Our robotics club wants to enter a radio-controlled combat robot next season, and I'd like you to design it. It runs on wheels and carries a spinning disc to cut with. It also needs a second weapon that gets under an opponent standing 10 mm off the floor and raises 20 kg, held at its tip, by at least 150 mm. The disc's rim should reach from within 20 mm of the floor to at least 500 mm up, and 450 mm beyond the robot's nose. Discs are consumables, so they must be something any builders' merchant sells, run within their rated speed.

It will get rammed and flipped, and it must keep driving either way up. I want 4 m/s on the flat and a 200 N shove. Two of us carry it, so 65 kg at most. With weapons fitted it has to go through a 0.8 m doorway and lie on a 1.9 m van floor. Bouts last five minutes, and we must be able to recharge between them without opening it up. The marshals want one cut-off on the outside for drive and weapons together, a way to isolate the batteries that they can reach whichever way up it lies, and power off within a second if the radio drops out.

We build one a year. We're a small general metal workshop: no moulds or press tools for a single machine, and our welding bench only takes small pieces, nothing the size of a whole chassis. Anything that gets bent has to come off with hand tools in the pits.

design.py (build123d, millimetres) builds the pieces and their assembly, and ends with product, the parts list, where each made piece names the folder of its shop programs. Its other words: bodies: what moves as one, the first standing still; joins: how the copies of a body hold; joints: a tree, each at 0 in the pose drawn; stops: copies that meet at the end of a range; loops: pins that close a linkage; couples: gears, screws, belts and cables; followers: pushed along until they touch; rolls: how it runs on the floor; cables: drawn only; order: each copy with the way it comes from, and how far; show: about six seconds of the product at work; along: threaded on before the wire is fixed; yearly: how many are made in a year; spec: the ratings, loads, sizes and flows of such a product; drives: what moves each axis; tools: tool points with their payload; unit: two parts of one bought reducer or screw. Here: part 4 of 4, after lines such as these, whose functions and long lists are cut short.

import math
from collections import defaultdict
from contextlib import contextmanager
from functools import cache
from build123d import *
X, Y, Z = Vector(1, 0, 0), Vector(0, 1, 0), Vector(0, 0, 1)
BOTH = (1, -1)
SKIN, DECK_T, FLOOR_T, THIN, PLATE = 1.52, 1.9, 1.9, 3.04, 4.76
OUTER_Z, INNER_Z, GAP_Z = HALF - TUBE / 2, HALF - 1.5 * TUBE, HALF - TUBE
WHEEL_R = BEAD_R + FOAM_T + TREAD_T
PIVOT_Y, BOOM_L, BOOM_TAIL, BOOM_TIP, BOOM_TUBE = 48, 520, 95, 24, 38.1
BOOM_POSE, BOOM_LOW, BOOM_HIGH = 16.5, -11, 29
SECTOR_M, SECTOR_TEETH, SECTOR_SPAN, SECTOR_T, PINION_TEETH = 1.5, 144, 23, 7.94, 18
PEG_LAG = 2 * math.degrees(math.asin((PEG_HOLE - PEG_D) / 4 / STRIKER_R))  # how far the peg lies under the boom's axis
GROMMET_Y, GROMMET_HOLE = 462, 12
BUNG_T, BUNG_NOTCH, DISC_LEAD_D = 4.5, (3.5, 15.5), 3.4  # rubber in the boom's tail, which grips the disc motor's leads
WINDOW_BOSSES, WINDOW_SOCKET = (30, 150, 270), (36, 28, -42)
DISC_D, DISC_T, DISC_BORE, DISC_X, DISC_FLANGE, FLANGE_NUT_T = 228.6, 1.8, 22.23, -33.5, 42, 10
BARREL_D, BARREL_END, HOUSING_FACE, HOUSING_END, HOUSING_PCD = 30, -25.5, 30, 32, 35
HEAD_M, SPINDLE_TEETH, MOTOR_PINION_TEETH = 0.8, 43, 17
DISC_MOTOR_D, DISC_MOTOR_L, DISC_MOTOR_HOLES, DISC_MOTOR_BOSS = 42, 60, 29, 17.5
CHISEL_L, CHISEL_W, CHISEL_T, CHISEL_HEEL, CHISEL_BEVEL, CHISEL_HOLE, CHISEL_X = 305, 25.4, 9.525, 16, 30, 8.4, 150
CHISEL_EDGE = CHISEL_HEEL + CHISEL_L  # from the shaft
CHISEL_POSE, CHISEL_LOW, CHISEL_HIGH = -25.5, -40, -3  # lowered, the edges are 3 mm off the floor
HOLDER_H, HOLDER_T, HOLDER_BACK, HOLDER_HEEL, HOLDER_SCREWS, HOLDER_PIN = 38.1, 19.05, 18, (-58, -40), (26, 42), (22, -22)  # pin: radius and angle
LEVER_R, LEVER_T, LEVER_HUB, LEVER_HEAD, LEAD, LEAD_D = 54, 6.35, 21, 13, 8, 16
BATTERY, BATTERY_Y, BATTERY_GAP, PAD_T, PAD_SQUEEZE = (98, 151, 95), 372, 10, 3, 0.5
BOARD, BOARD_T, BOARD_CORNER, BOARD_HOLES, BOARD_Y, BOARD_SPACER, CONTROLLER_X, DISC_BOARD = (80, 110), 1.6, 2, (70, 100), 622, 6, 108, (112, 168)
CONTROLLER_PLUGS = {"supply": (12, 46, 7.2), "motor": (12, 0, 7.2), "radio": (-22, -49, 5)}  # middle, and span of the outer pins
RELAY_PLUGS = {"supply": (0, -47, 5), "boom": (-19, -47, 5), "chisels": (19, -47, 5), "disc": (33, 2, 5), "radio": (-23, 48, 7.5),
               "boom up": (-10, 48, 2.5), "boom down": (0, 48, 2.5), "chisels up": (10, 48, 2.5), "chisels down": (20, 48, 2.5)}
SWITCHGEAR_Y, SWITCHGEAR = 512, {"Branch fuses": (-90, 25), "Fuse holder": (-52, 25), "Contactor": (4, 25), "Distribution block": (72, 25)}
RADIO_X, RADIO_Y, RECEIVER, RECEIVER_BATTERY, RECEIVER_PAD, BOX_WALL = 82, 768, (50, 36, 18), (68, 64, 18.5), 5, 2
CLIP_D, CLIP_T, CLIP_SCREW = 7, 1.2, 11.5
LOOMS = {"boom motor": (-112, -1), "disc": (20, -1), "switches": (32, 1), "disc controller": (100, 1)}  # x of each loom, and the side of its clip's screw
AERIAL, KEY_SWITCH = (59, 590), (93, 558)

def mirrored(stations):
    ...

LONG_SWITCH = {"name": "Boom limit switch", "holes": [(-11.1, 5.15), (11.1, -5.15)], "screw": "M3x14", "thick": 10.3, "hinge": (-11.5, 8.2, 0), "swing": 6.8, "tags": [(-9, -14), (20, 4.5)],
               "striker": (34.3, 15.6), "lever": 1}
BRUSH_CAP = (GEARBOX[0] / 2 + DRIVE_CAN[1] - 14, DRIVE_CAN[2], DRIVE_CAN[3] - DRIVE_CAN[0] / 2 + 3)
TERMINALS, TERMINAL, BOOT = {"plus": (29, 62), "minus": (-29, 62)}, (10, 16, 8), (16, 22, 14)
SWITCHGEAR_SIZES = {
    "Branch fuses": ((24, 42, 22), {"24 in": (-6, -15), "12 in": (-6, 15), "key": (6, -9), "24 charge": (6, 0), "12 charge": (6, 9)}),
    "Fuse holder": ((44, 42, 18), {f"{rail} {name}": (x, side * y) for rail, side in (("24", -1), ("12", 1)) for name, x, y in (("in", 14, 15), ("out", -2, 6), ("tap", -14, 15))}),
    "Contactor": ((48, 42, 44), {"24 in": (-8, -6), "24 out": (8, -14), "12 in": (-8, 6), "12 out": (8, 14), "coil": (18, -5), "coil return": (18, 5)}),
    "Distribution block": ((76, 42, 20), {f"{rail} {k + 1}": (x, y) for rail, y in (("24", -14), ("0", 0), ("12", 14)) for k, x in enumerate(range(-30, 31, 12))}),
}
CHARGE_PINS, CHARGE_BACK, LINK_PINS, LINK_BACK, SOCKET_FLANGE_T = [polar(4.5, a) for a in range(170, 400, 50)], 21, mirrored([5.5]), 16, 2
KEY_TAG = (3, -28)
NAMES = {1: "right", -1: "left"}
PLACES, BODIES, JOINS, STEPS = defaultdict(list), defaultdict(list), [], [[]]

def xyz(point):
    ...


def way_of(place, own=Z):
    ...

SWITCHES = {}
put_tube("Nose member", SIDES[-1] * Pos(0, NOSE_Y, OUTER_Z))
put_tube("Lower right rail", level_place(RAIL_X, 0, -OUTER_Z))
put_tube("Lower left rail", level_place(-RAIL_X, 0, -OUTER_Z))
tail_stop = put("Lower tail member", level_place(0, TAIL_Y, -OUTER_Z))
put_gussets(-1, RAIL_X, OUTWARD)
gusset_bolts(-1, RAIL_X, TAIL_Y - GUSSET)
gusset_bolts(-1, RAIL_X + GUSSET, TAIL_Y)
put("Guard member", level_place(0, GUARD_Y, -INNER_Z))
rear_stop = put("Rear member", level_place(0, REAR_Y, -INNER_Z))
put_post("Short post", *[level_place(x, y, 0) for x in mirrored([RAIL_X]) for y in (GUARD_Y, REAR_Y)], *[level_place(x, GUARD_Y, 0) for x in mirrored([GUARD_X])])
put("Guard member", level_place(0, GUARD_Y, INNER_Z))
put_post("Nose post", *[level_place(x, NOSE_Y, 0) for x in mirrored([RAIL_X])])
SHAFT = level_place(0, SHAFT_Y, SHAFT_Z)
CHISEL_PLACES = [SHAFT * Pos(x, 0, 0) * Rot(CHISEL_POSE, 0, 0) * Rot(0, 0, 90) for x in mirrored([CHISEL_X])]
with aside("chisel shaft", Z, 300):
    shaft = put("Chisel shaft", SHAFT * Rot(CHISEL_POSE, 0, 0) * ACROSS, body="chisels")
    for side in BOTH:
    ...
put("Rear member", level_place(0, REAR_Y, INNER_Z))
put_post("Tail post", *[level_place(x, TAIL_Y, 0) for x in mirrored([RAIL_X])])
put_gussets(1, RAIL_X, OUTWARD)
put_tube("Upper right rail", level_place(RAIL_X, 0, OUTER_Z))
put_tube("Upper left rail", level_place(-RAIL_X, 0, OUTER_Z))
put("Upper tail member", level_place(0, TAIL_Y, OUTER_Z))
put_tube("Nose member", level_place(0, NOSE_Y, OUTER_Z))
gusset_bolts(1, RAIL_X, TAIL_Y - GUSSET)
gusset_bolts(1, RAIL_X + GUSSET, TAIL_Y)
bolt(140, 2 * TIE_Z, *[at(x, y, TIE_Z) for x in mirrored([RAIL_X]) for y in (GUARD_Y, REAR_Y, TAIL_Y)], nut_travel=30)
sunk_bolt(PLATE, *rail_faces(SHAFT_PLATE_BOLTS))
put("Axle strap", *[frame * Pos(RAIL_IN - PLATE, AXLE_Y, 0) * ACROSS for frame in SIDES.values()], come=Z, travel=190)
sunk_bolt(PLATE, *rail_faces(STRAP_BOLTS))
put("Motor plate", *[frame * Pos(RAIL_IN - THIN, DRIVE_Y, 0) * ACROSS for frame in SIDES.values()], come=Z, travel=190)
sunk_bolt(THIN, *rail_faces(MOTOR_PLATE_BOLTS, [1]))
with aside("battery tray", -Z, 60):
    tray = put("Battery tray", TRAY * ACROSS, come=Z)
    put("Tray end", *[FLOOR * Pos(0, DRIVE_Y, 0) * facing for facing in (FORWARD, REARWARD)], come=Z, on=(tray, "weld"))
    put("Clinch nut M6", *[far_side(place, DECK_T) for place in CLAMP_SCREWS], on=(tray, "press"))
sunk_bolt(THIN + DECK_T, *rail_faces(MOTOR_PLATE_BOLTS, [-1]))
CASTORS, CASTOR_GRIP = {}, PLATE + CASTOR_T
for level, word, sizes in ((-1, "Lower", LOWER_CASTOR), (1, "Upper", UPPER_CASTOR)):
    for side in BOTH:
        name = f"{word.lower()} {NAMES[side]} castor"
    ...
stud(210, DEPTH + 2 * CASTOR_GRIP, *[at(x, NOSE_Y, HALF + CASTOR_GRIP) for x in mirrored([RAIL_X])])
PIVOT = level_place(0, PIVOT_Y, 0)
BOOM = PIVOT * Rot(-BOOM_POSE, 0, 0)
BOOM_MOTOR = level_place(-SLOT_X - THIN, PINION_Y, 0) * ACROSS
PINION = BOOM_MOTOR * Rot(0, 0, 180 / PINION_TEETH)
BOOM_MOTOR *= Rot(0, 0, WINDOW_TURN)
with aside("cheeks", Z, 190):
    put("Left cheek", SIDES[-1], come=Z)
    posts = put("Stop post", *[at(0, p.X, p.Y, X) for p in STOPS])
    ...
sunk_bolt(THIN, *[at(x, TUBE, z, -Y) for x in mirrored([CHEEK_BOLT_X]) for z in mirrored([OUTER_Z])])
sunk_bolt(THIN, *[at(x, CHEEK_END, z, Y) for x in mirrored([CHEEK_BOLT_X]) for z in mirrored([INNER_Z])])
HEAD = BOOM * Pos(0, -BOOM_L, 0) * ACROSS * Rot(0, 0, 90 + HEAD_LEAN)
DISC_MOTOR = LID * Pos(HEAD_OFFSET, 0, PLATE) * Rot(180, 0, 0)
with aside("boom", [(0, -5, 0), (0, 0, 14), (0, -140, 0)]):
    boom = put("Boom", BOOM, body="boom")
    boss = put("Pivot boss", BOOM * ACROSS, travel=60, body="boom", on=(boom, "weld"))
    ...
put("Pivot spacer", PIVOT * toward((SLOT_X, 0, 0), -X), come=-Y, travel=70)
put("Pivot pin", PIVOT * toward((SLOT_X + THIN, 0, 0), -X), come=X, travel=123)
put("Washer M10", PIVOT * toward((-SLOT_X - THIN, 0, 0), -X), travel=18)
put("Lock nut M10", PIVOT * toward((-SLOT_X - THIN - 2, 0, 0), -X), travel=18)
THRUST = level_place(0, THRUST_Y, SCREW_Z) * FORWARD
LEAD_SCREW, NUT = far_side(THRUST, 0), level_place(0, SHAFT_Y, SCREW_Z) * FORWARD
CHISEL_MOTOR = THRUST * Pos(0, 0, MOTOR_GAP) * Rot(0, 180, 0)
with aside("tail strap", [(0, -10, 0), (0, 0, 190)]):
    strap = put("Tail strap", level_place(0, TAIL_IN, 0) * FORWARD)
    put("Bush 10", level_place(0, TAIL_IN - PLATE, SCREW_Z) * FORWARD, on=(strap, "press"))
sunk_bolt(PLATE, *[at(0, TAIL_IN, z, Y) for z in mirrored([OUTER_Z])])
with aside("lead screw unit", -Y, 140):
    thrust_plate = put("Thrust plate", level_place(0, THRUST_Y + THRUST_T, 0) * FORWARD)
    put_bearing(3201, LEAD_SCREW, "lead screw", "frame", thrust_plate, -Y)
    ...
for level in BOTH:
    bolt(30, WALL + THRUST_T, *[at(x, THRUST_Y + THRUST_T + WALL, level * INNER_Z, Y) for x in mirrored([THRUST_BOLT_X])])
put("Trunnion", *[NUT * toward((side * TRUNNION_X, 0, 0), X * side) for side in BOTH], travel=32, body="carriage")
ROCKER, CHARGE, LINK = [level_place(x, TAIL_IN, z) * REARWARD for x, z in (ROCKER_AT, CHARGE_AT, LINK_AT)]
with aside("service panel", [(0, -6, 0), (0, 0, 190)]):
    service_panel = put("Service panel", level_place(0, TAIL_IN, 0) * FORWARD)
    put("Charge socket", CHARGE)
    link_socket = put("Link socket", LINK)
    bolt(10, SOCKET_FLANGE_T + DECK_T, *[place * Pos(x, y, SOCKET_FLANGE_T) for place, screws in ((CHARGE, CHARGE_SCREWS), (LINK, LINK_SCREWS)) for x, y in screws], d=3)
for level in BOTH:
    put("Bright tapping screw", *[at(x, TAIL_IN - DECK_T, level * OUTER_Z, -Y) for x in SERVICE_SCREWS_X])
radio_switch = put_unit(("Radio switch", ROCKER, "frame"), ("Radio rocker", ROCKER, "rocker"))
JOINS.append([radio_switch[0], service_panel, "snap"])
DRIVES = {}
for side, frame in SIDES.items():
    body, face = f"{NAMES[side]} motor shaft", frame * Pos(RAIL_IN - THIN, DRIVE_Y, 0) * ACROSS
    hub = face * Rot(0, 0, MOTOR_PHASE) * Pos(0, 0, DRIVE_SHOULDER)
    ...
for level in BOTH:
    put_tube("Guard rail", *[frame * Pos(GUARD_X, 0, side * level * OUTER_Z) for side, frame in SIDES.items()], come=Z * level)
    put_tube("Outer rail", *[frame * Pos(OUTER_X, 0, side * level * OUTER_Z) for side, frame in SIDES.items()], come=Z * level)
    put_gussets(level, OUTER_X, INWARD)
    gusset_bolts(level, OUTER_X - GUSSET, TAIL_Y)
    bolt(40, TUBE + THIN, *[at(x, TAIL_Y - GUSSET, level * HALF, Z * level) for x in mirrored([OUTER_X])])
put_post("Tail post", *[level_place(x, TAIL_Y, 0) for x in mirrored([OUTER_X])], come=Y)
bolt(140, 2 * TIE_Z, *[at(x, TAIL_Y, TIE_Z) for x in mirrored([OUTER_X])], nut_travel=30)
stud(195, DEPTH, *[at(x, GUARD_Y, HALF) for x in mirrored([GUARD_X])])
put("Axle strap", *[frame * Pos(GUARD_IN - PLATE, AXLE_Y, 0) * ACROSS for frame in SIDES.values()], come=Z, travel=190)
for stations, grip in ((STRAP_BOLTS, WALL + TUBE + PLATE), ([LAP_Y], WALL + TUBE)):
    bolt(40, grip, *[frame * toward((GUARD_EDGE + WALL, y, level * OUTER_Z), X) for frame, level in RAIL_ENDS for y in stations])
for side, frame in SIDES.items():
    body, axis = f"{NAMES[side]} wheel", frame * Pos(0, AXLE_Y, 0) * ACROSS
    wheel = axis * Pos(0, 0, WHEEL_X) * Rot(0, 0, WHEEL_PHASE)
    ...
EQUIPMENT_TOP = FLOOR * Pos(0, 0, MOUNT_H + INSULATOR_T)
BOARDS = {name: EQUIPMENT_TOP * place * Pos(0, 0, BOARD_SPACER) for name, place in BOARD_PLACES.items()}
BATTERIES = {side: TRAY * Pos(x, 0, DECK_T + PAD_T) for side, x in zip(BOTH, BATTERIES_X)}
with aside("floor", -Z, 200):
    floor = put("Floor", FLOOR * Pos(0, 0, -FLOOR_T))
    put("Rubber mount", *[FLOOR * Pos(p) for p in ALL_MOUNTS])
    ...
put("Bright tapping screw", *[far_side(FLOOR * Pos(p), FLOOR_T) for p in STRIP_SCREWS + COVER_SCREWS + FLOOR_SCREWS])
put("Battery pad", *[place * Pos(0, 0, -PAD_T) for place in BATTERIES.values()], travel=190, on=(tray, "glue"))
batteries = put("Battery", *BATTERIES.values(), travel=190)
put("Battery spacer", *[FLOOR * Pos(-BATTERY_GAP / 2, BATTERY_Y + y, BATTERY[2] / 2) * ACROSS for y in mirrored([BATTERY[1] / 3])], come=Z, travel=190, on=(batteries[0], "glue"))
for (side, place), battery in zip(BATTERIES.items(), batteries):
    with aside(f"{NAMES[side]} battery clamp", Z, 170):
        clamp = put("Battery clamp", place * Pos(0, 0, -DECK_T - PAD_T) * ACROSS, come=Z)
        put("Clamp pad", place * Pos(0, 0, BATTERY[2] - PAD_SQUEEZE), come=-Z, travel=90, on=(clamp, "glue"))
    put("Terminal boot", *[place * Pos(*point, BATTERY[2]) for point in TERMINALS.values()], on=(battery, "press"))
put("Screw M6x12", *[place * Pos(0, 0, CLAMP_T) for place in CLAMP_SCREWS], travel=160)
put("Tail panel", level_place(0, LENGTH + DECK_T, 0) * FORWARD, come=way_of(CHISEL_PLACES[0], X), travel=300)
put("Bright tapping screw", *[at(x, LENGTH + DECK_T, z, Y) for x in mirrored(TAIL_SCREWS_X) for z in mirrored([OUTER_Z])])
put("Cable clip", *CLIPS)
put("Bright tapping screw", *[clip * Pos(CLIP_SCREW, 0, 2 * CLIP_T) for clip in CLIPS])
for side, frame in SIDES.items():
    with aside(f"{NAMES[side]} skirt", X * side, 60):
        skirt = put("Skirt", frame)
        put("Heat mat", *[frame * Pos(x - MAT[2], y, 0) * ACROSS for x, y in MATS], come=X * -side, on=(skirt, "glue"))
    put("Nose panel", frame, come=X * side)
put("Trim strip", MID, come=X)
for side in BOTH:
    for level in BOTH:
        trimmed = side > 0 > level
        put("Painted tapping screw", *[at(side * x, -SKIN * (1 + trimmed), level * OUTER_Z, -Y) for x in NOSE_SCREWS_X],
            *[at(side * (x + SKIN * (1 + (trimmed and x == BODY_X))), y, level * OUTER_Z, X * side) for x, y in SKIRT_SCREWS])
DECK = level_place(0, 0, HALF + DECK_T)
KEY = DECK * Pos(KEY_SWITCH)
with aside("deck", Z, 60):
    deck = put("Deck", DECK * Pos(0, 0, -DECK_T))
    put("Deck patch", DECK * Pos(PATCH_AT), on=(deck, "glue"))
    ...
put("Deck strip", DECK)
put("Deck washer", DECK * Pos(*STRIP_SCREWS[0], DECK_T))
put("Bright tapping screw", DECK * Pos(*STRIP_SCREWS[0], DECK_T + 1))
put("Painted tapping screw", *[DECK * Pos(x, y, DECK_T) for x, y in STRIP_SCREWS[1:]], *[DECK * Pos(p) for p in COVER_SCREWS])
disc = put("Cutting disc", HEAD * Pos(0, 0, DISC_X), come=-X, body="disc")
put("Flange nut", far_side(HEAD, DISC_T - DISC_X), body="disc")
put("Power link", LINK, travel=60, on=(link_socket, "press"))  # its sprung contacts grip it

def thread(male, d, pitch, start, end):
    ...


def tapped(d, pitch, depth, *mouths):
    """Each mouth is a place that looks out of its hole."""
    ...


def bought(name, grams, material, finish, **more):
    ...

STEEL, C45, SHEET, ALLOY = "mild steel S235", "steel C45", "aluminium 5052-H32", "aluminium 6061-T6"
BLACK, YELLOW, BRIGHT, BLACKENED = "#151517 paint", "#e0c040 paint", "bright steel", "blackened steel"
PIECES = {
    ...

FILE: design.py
    **{f"Bearing {size} {ring} ring": {"bought": f"BEARING {size}"} for size in (6001, 6901) for ring in ("outer", "inner")},
    "Bush 12": bought("flanged sintered bush 12 x 18 x 12, flange 24 x 3", 15.1, "sintered bronze SINT-A50, oil-soaked", "bronze"),
    "Bush 10": bought("flanged sintered bush 10 x 16 x 8, flange 22 x 3", 10, "sintered bronze SINT-A50, oil-soaked", "bronze"),
    "Guide bush": bought("wrapped composite bush 10 x 12 x 15", 3.9, "mild steel strip with sintered bronze and PTFE lining", "tin-plated steel"),
    "Key 3x3": bought("parallel key DIN6885 A 3 x 3 x 10, steel C45", 0.66, C45, BRIGHT),
    "Key 6x6": bought("parallel key DIN6885 A 6 x 6 x 20, steel C45", 5.3, C45, BRIGHT),
    "Housing nut": bought("thin panel nut M30x1.5, hexagon 36, 5 thick", 16, "steel", BLACKENED, threads=tapped(BARREL_D, 1.5, 5, Pos(0, 0, 5))),
    "Striker pin": {"bought": "ISO2338 6x40"},
    "Dowel 3x12": {"bought": "ISO2338 3x12"},
    "Spring pin": bought("slotted spring pin ISO 8752 3 x 20, heavy duty, 6.32 kN", 0.66, "spring steel", "oiled spring steel", flexible=True),
    "Trunnion": bought("shoulder screw 10 x 16, M8, ISO 7379, 12.9", 24.5, "alloy steel 12.9", BLACKENED, threads=[thread(True, 8, 1.25, Z * -3.1, Z * -13)]),
    "Board spacer": bought("round spacer M3 x 6, bore 3.2, outside 6, nylon", 0.14, "pa6", "natural white nylon"),
    "Striker screw": {"bought": "ISO4762 M6x90"},
    **{f"Bright screw M6x{length}": {"bought": f"ISO4762 M6x{length}", "finish": "zinc steel"} for length in (16, 40)},
    "Bright tapping screw": {"bought": "TAPPING 4.2x13", "finish": "zinc steel"},
    "Painted tapping screw": {"bought": "TAPPING 4.2x13", "finish": YELLOW},
    "Deck washer": bought("large or penny washer ISO7093 M4, 12 x 1, zinc steel", 0.8, "steel", "zinc steel"),
    **{name: {"bought": name.replace(kind, standard)} for name in PLACES for kind, standard in (
        ("Screw", "ISO4762"), ("Studding", "ROD"), ("Button screw", "ISO7380"), ("Tapping screw", "TAPPING"), ("Lock nut", "ISO10511"), ("Clinch nut", "CLINCH"), ("Washer", "ISO7089"))
       if name.startswith(kind)},
}


def hinge(name, on, place, axis, **more):
    """A joint has the name of the body that it moves, unless it names another."""
    return {"name": name, "type": "hinge", "on": on, "moves": name, "at": xyz(place), "axis": xyz(axis), **more}


BOOM_RANGE = [BOOM_LOW - BOOM_POSE, BOOM_HIGH - BOOM_POSE]
FEED_RANGE = [0, 2 * PEG_LAG]
CHISEL_RANGE = [CHISEL_LOW - CHISEL_POSE, CHISEL_HIGH - CHISEL_POSE]
JOINTS = [
    *[hinge(f"{NAMES[side]} wheel", "frame", drive["wheel"], X) for side, drive in DRIVES.items()],
    *[hinge(f"{NAMES[side]} motor shaft", "frame", drive["face"], X) for side, drive in DRIVES.items()],
    hinge("boom", "frame", PIVOT, -X, moves="boom sector", range=BOOM_RANGE),
    hinge("feed", "boom sector", PIVOT, -X, moves="boom", range=FEED_RANGE, holds_by="load"),  # the boom rests on the peg until the work lifts it off
    hinge("boom pinion", "frame", PINION, -X),
    hinge("disc", "boom", HEAD * Pos(0, 0, DISC_X), -X),  # this way round, the cut tightens the flange nut
    hinge("disc rotor", "boom", DISC_MOTOR, -X),
    hinge("chisels", "frame", SHAFT, X, range=CHISEL_RANGE),
    {"name": "carriage", "type": "slide", "on": "frame", "moves": "carriage", "at": xyz(NUT), "axis": xyz(-Y), "range": [LEVER_R * math.tan(math.radians(a)) for a in CHISEL_RANGE]},
    hinge("lead screw", "frame", THRUST, Y),
    *[hinge(f"{name} fork", "frame", seat, Z) for name, (seat, _, _) in CASTORS.items()],
    *[hinge(f"{name} wheel", f"{name} fork", wheel, way_of(wheel)) for name, (_, wheel, _) in CASTORS.items()],
    *[hinge(f"{name} lever", "frame", place * Pos(kind["hinge"]), -way_of(place), range=[0, kind["swing"]]) for name, (place, kind, *_) in SWITCHES.items()],
    hinge("key", "frame", KEY, Z, range=[0, 90], holds_by=key_switch),
    hinge("rocker", "frame", ROCKER, -way_of(ROCKER, X), range=[0, 20], holds_by=radio_switch),
]

# Rails. 24 V: both batteries, fuse 80 A, contactor, in 10 mm2 silicone wire. It feeds the two wheels' speed controllers by 40 A fuses (10 A each, limited to 35 A), and
# the disc's by a 30 A fuse (13 A; limited to 55 A for the first second, then to 25 A): 33 A in running, 95 A in a shove with the disc loaded.
# 12 V: the left battery, fuse 25 A, the contactor's second pole; it feeds the relay board, and so the two window motors (7 A, peak 16 A each) and, by a resettable fuse, the relays' coils.
# 0 V: both rails return through the power link in the tail; with the link out, nothing under the deck has a way back to the batteries: a diode on the relay board blocks that by the 12 V tap.
# 4.8 V: the receiver's own battery (15 mA), by the rocker switch in the tail. Each gearmotor hangs on the speed controller of its side.
# The charging socket in the tail reaches each battery by itself through 5 A fuses, and the receiver's battery too, so that the deck stays on between bouts.
# Each limit switch opens the coil of its relay on the relay board, and carries only that coil's 33 mA.
# The key switch works the contactor's coil through a 3 A fuse, and so cuts all five motors. Its leads and the aerial's have slack to lift the deck by, and then pull off.
# Servo leads take the receiver's channels to the boards; that from the relay board to the disc's controller also brings back the disc's load. Each lead's cores are drawn as one cable
CABLES = []
RED, DARK, BLUE, WHITE = "#b02018 rubber", "black rubber", "#2848a0 rubber", "#d8d8d0 rubber"
LANE = GAP_Z + CLIP_T + CLIP_D / 2  # looms pass through clips on the upper guard member


def run(d, *corners, body="frame"):
    """The points and headings of a cable that follows the corners, with bends of four diameters' radius. Heights count from the mid-plane."""
    corners = [Vector(c) + Z * WHEEL_R for c in corners]
    legs = [b - a for a, b in zip(corners, corners[1:])]
    points = [(corners[0], legs[0])]
    for corner, before, after in zip(corners[1:], legs, legs[1:]):
        back = 4 * d * math.tan(math.radians(before.get_angle(after) / 2))
        points += [(corner - before.normalized() * back, before), (corner + after.normalized() * back, after)]
    return [[body, xyz(point), xyz(way.normalized())] for point, way in points + [(corners[-1], legs[-1])]]


def cable(d, finish, *corners):
    CABLES.append({"d": d, "finish": finish, "through": run(d, *corners)})


def hop(d, finish, start, end, height, *via):
    """Up from one terminal, along at the height, and down onto the other."""
    cable(d, finish, start, *[(x, y, height) for x, y, *_ in (start, *via, end)], end)


def spot(place, *point):
    return (place * Pos(*point)).position - Z * WHEEL_R


def tab(side, pole, lead=-4):
    """lead: where it leaves the terminal's boot."""
    x, y = TERMINALS[pole]
    return spot(BATTERIES[side], x, y + lead, BATTERY[2] + TERMINAL[2])


def terminal(unit, name):
    size, terminals = SWITCHGEAR_SIZES[unit]
    return spot(EQUIPMENT_TOP * Pos(SWITCHGEAR[unit][0], SWITCHGEAR_Y), *terminals[name], size[2])


def fuse(name):
    return terminal("Fuse holder", name)


def contactor(name):
    return terminal("Contactor", name)


def bar(name):
    return terminal("Distribution block", name)


def branch(name):
    return terminal("Branch fuses", name)


def plug(board, name, pole=0):
    """pole: 1 for the plug's left pin, -1 for its right one."""
    x, y, pitch = (RELAY_PLUGS if board == "relays" else CONTROLLER_PLUGS)[name]
    return spot(BOARDS[board], x - pole * pitch / 2, y, BOARD_T)


# Supply
LINK_IN, LINK_OUT = [spot(LINK, x, 0, -LINK_BACK) for x in LINK_PINS]
LINK_WAYS = [[(pin.X, 700, 14), (pin.X, 745, pin.Z), pin] for pin in (LINK_IN, LINK_OUT)]
hop(6, RED, tab(-1, "plus"), tab(1, "minus"), 50)
hop(6, RED, tab(1, "plus"), fuse("24 in"), 56)
cable(6, DARK, tab(-1, "minus"), tab(-1, "minus") + Z * 31, (LINK_IN.X, 490, 50), (LINK_IN.X, 560, 14), *LINK_WAYS[0])
cable(6, DARK, bar("0 1"), (bar("0 1").X, bar("0 1").Y, 14), (LINK_OUT.X, 566, 14), *LINK_WAYS[1])
hop(3.4, BLUE, tab(-1, "plus", 4), fuse("12 in"), 40, (-25, 500))
hop(6, RED, fuse("24 out"), contactor("24 in"), 10)
hop(3.4, BLUE, fuse("12 out"), contactor("12 in"), 0)
hop(6, RED, contactor("24 out"), bar("24 3"), 10)
hop(3.4, BLUE, contactor("12 out"), bar("12 1"), 0)
for rail, finish in (("24", RED), ("12", BLUE)):
    hop(3.4, finish, fuse(f"{rail} tap"), branch(f"{rail} in"), -16)
KEY_TAGS = [spot(KEY, x, 0, KEY_TAG[1]) for x in mirrored([KEY_TAG[0]])]
hop(1.8, RED, branch("key"), KEY_TAGS[0], 30, (branch("key").X, 462), (KEY_TAGS[0].X, 462))
hop(1.8, RED, contactor("coil"), KEY_TAGS[1], 24, (contactor("coil").X + 8, 468), (KEY_TAGS[1].X, 468))
hop(1.8, DARK, contactor("coil return"), bar("0 2"), -8, (42, 520))

# Charging
CHARGE_CUPS = [spot(CHARGE, pin.X, pin.Y, -CHARGE_BACK) for pin in CHARGE_PINS]
for cup, rail, finish, high in zip(CHARGE_CUPS[3:], ("24", "12"), (RED, BLUE), (7, 4)):
    start = branch(f"{rail} charge")
    cable(1.8, finish, start, (start.X, start.Y, high), (cup.X, 610, high), (cup.X, 740, cup.Z), cup)
cable(1.8, DARK, LINK_IN - Z * 4, LINK_IN - Vector(0, 22, 4), (CHARGE_CUPS[2].X, LINK_IN.Y - 22, CHARGE_CUPS[2].Z), CHARGE_CUPS[2])
for cup, finish, y in zip(CHARGE_CUPS, (RED, DARK), (-20, -23)):
    start = spot(RADIO_BATTERY, -RECEIVER_BATTERY[0] / 2, y, RECEIVER_PAD + 9)
    cable(1.4, finish, start, start - X * 8, (start.X - 8, start.Y, cup.Z), (cup.X, start.Y + 14, cup.Z), cup)

# Drives
for side, outlets in ((1, 5), (-1, 4)):
    name = NAMES[side]
    for rail, pole, finish, high in (("24", 1, RED, -2), ("0", -1, DARK, -10)):
        start, end = bar(f"{rail} {outlets}"), plug(name, "supply", pole)
        hop(4, finish, start, end, high, *[(start.X, 640)] if side > 0 else [(start.X, 548), (-70, 548)])
    for pole, finish in ((1, RED), (-1, DARK)):
        outlet, end = spot(DRIVES[side]["face"], BRUSH_CAP[0] + 12, BRUSH_CAP[1] + 4 * pole, BRUSH_CAP[2] - 6), plug(name, "motor", -pole)
        way = [outlet + Y * 16, (-100, 575, outlet.Z + 6)] if side < 0 else [outlet + Y * 70]
        cable(4, finish, outlet, *way, (end.X, end.Y, Vector(way[-1]).Z), end)

# Weapons
hop(3.4, BLUE, bar("12 2"), plug("relays", "supply", -1), -26, (54, 556))
hop(3.4, DARK, bar("0 3"), plug("relays", "supply", 1), -19, (66, 544))
for pole, finish, rail in ((1, RED, "24"), (-1, DARK, "0")):
    socket = spot(BOOM_MOTOR, *(Vector(WINDOW_SOCKET) + X * 3 * pole))
    start, x = plug("relays", "boom", pole), LOOMS["boom motor"][0] - 2 * pole
    cable(2.8, finish, start, (start.X, start.Y, LANE), (x, 440, LANE), (x, socket.Y, LANE), (x, socket.Y, socket.Z), socket)
    socket, start = spot(CHISEL_MOTOR, *(Vector(WINDOW_SOCKET) + Y * 3 * pole)), plug("relays", "chisels", pole)
    cable(2.8, finish, start, (start.X, start.Y, socket.Z), (socket.X, 550, socket.Z), socket)
    start, end, x, high = bar(f"{rail} 6"), plug("disc", "supply", pole), LOOMS["disc controller"][0] - pole * DISC_LEAD_D / 2, LANE + 7 * (pole < 0)
    cable(DISC_LEAD_D, finish, start, (start.X, start.Y, high), (x, 400, LANE), (x, 244, LANE), (end.X, end.Y, LANE), end)
start, end, x, high = plug("relays", "disc"), plug("disc", "radio"), LOOMS["disc controller"][0], LANE + 2.4
cable(2, WHITE, start, (start.X, start.Y, -36), (50, start.Y, -36), (50, start.Y, high), (50, 575, high), (x, 300, high), (x, 244, high), (end.X, end.Y, high), end)

# The disc motor's leads hang in a loop behind the boom, run through it over the peg and the pivot boss, and lie along the back of the motor
for pole in BOTH:
    start, x, high, tag = plug("disc", "motor", pole), pole * DISC_LEAD_D / 2, BUNG_NOTCH[1], spot(DISC_MOTOR, 0, 15 * pole, -DISC_MOTOR_L - 3)
    loom, turn, notch = LOOMS["disc"][0] + x, 352 - 2 * pole, Vector(BUNG_NOTCH[0] * pole, BOOM_TAIL + 6, high)
    over = [(*point, LANE + 9) for point in ((start.X, start.Y), (start.X, turn), (loom, turn), (loom, 320))]
    fixed = run(DISC_LEAD_D, start, *over, (loom, 290, LANE), (loom, 234, LANE), (loom, 228, 0))
    inside = [notch, notch - Y * 30, (x, 30, high), (x, -380, high), (x - 6, -425, x), (x - 6, -GROMMET_Y, x), (56, -GROMMET_Y, x)]
    flank = (-BOOM_L + 25, 27) if pole > 0 else (-BOOM_L + 19, 8)
    outside = [(76, *flank), (tag.X, *flank)] + [(tag.X, -BOOM_L - 12, flank[1])] * (pole < 0)
    moving = run(DISC_LEAD_D, *[spot(BOOM, *point) for point in inside + outside], tag, body="boom")
    CABLES.append({"d": DISC_LEAD_D, "finish": DARK, "through": fixed + moving})

# Limit switches
for k, (name, pole) in enumerate((name, pole) for name in RELAY_PLUGS if name in SWITCHES for pole in BOTH):
    place, kind, *_ = SWITCHES[name]
    start, tag, shift = plug("relays", name, pole), spot(place, *kind["tags"][pole < 0], 0), 1.6 * k
    low = -32 - shift
    if kind is LONG_SWITCH:  # they pass between the striker and the stop
        x, z = LOOMS["switches"][0] + shift - 2.4, -51 if name == "boom up" else 45
        way = [(72 + shift, start.Y, low), (72 + shift, start.Y, LANE), (72 + shift, 560, LANE), (x, 300, LANE), (x, 238, LANE), (x, 238, z), (x, tag.Y + 14, z)]
    else:
        x, z = tag.X - 14 + 1.6 * (k % 4), -4 - shift
        way = [(100, start.Y + 14, low), (x, 694, z), *([(x, tag.Y, z)] if name == "chisels up" else [(x, 734, z), (x, 750, tag.Z)])]
    cable(1.4, WHITE, start, (start.X, start.Y, low), *way, (x, tag.Y, tag.Z), tag)

# Radio
for k, (board, high) in enumerate((("right", -20), ("relays", -28), ("left", -38))):
    start, end, x = spot(RADIO, -RECEIVER[0] / 2, 4 * k - 11, RECEIVER_PAD + 9), plug(board, "radio"), 74 - 3 * k
    via = {"right": [(92, 650, high)], "relays": [(x, 680, high), (20, 680, high)], "left": [(x, 676, high), (-50, 676, high)]}[board]
    cable(2, WHITE, start, (x - 29, start.Y, start.Z), (x - 29, 728, start.Z), (x, 714, start.Z), (x, 697, start.Z), (x, 697, high), *via, (end.X, end.Y, high), end)
CELL_LEADS = [spot(RADIO_BATTERY, RECEIVER_BATTERY[0] / 2, y, RECEIVER_PAD + 9) for y in (3, 5)]
RECEIVER_LEADS = [spot(RADIO, -RECEIVER[0] / 2, y, RECEIVER_PAD + 9) for y in (3, 5)]
cable(1.4, DARK, CELL_LEADS[0], RECEIVER_LEADS[0])
for pole, lead, x, z, rise in ((-1, CELL_LEADS[1], -42, -62, (-70, 748)), (1, RECEIVER_LEADS[1], -30, -59, (-64, 744))):
    tag = spot(ROCKER, 0, 3.5 * pole, -21)
    cable(1.4, RED, lead, (x, lead.Y, lead.Z), (x, lead.Y, z), (*rise, z), (*rise, tag.Z), (tag.X, 765, tag.Z), tag)
AERIAL_LEAD, AERIAL_STUD = spot(RADIO, -RECEIVER[0] / 2, 10, RECEIVER_PAD + 9), spot(DECK, *AERIAL, -DECK_T - 10)
cable(1.8, DARK, AERIAL_LEAD, AERIAL_LEAD - X * 10, AERIAL_LEAD + Vector(-10, 19), (AERIAL_LEAD.X - 10, AERIAL_LEAD.Y + 19, LANE + 3), (150, 670, LANE + 3),
      (AERIAL_STUD.X + 40, AERIAL_STUD.Y, LANE + 3), (AERIAL_STUD.X, AERIAL_STUD.Y, LANE + 3), AERIAL_STUD)

CHISEL_EDGES = {f"Chisel-{k + 1}": xyz(place * Pos(CHISEL_EDGE, 0, HOLDER_H / 2 + CHISEL_T)) for k, place in enumerate(CHISEL_PLACES)}

product = {
    "name": "Combat robot",
    "yearly": 1,
    "pieces": PIECES,
    "bodies": dict(BODIES),
    "joins": JOINS,
    "joints": JOINTS,
    "loops": [{"between": ["chisels", "carriage"], "type": "slot", "at": xyz(NUT), "axis": xyz(X), "along": xyz(Z)}],
    "stops": [
        *[{"joint": "boom", "at": end, "between": [sector, rubber]} for end, rubber in zip(BOOM_RANGE, stop_rubbers)],
        *[{"joint": "feed", "at": end, "between": [boom, peg]} for end in FEED_RANGE],
        *[{"joint": "chisels", "at": end, "between": [holder, member]} for end, member in zip(CHISEL_RANGE, (tail_stop, rear_stop))],
    ],
    "couples": [
        *[{"follows": f"{NAMES[side]} motor shaft", "drive": f"{NAMES[side]} wheel", "between": [drive["motor sprocket"], drive["wheel sprocket"]], "belt": drive["chain"]} for side, drive in DRIVES.items()],
        {"follows": "boom pinion", "drive": "boom", "ratio": -SECTOR_TEETH / PINION_TEETH, "between": [pinion, sector]},
        {"follows": "disc rotor", "drive": "disc", "ratio": -SPINDLE_TEETH / MOTOR_PINION_TEETH, "between": [motor_pinion, spindle_gear]},
        {"follows": "lead screw", "drive": "carriage", "ratio": 360 / LEAD, "between": lead_parts[::-1], "unit": True},
    ],
    "followers": [{"joint": f"{name} lever", "between": [lever, striker], "toward": -1} for name, (_, _, lever, striker) in SWITCHES.items()],
    "drives": [
        *[{"joint": f"{NAMES[side]} wheel", "by": drive["motor"], "rated": 7.5, "peak": 30, "speed": 194 * 6} for side, drive in DRIVES.items()],
        {"joint": "boom", "by": boom_motor, "rated": 22, "peak": 70, "speed": 55},
        {"joint": "disc", "by": disc_motor, "rated": 0.45, "peak": 2, "speed": 5900 * 6},
        {"joint": "chisels", "by": chisel_motor, "rated": 67, "peak": 210, "speed": 10.5},
    ],
    # The chisels lift 20 kg at the edges. From 14 kg on, the robot first leans back 3.2 degrees on to its skids, and there its weight balances 70 kg.
    "tools": [{"on": disc, "at": xyz(HEAD * Pos(0, 0, DISC_X)), "payload_kg": 0},
              *[{"on": chisel, "at": edge, "payload_kg": 10} for chisel, edge in CHISEL_EDGES.items()]],
    "rolls": {"along": xyz(-Y), "wheels": [*[[f"{NAMES[side]} wheel", drive["tread"]] for side, drive in DRIVES.items()],
                                           *[[f"{name} wheel", parts[2]] for name, (_, _, parts) in CASTORS.items() if name.startswith("lower")]]},
    "cables": CABLES,
    "order": STEPS[0],
    "show": [
        {"move": {"roll": 400, "boom": BOOM_RANGE[1], "disc": 1080}, "seconds": 1.5},
        {"move": {"boom": BOOM_RANGE[0], "disc": 3240}, "seconds": 1.5},
        {"move": {"roll": 0, "boom": 0, "chisels": CHISEL_RANGE[0], "disc": 4320}, "seconds": 1.5},
        {"move": {"chisels": CHISEL_RANGE[1], "disc": 5040}, "seconds": 2},
    ],
    "spec": {"grams": 55600, "volts": 24,
             "loads": [{"on": chisel, "newtons": 100, "way": xyz(-Z), "at": edge} for chisel, edge in CHISEL_EDGES.items()]},
}
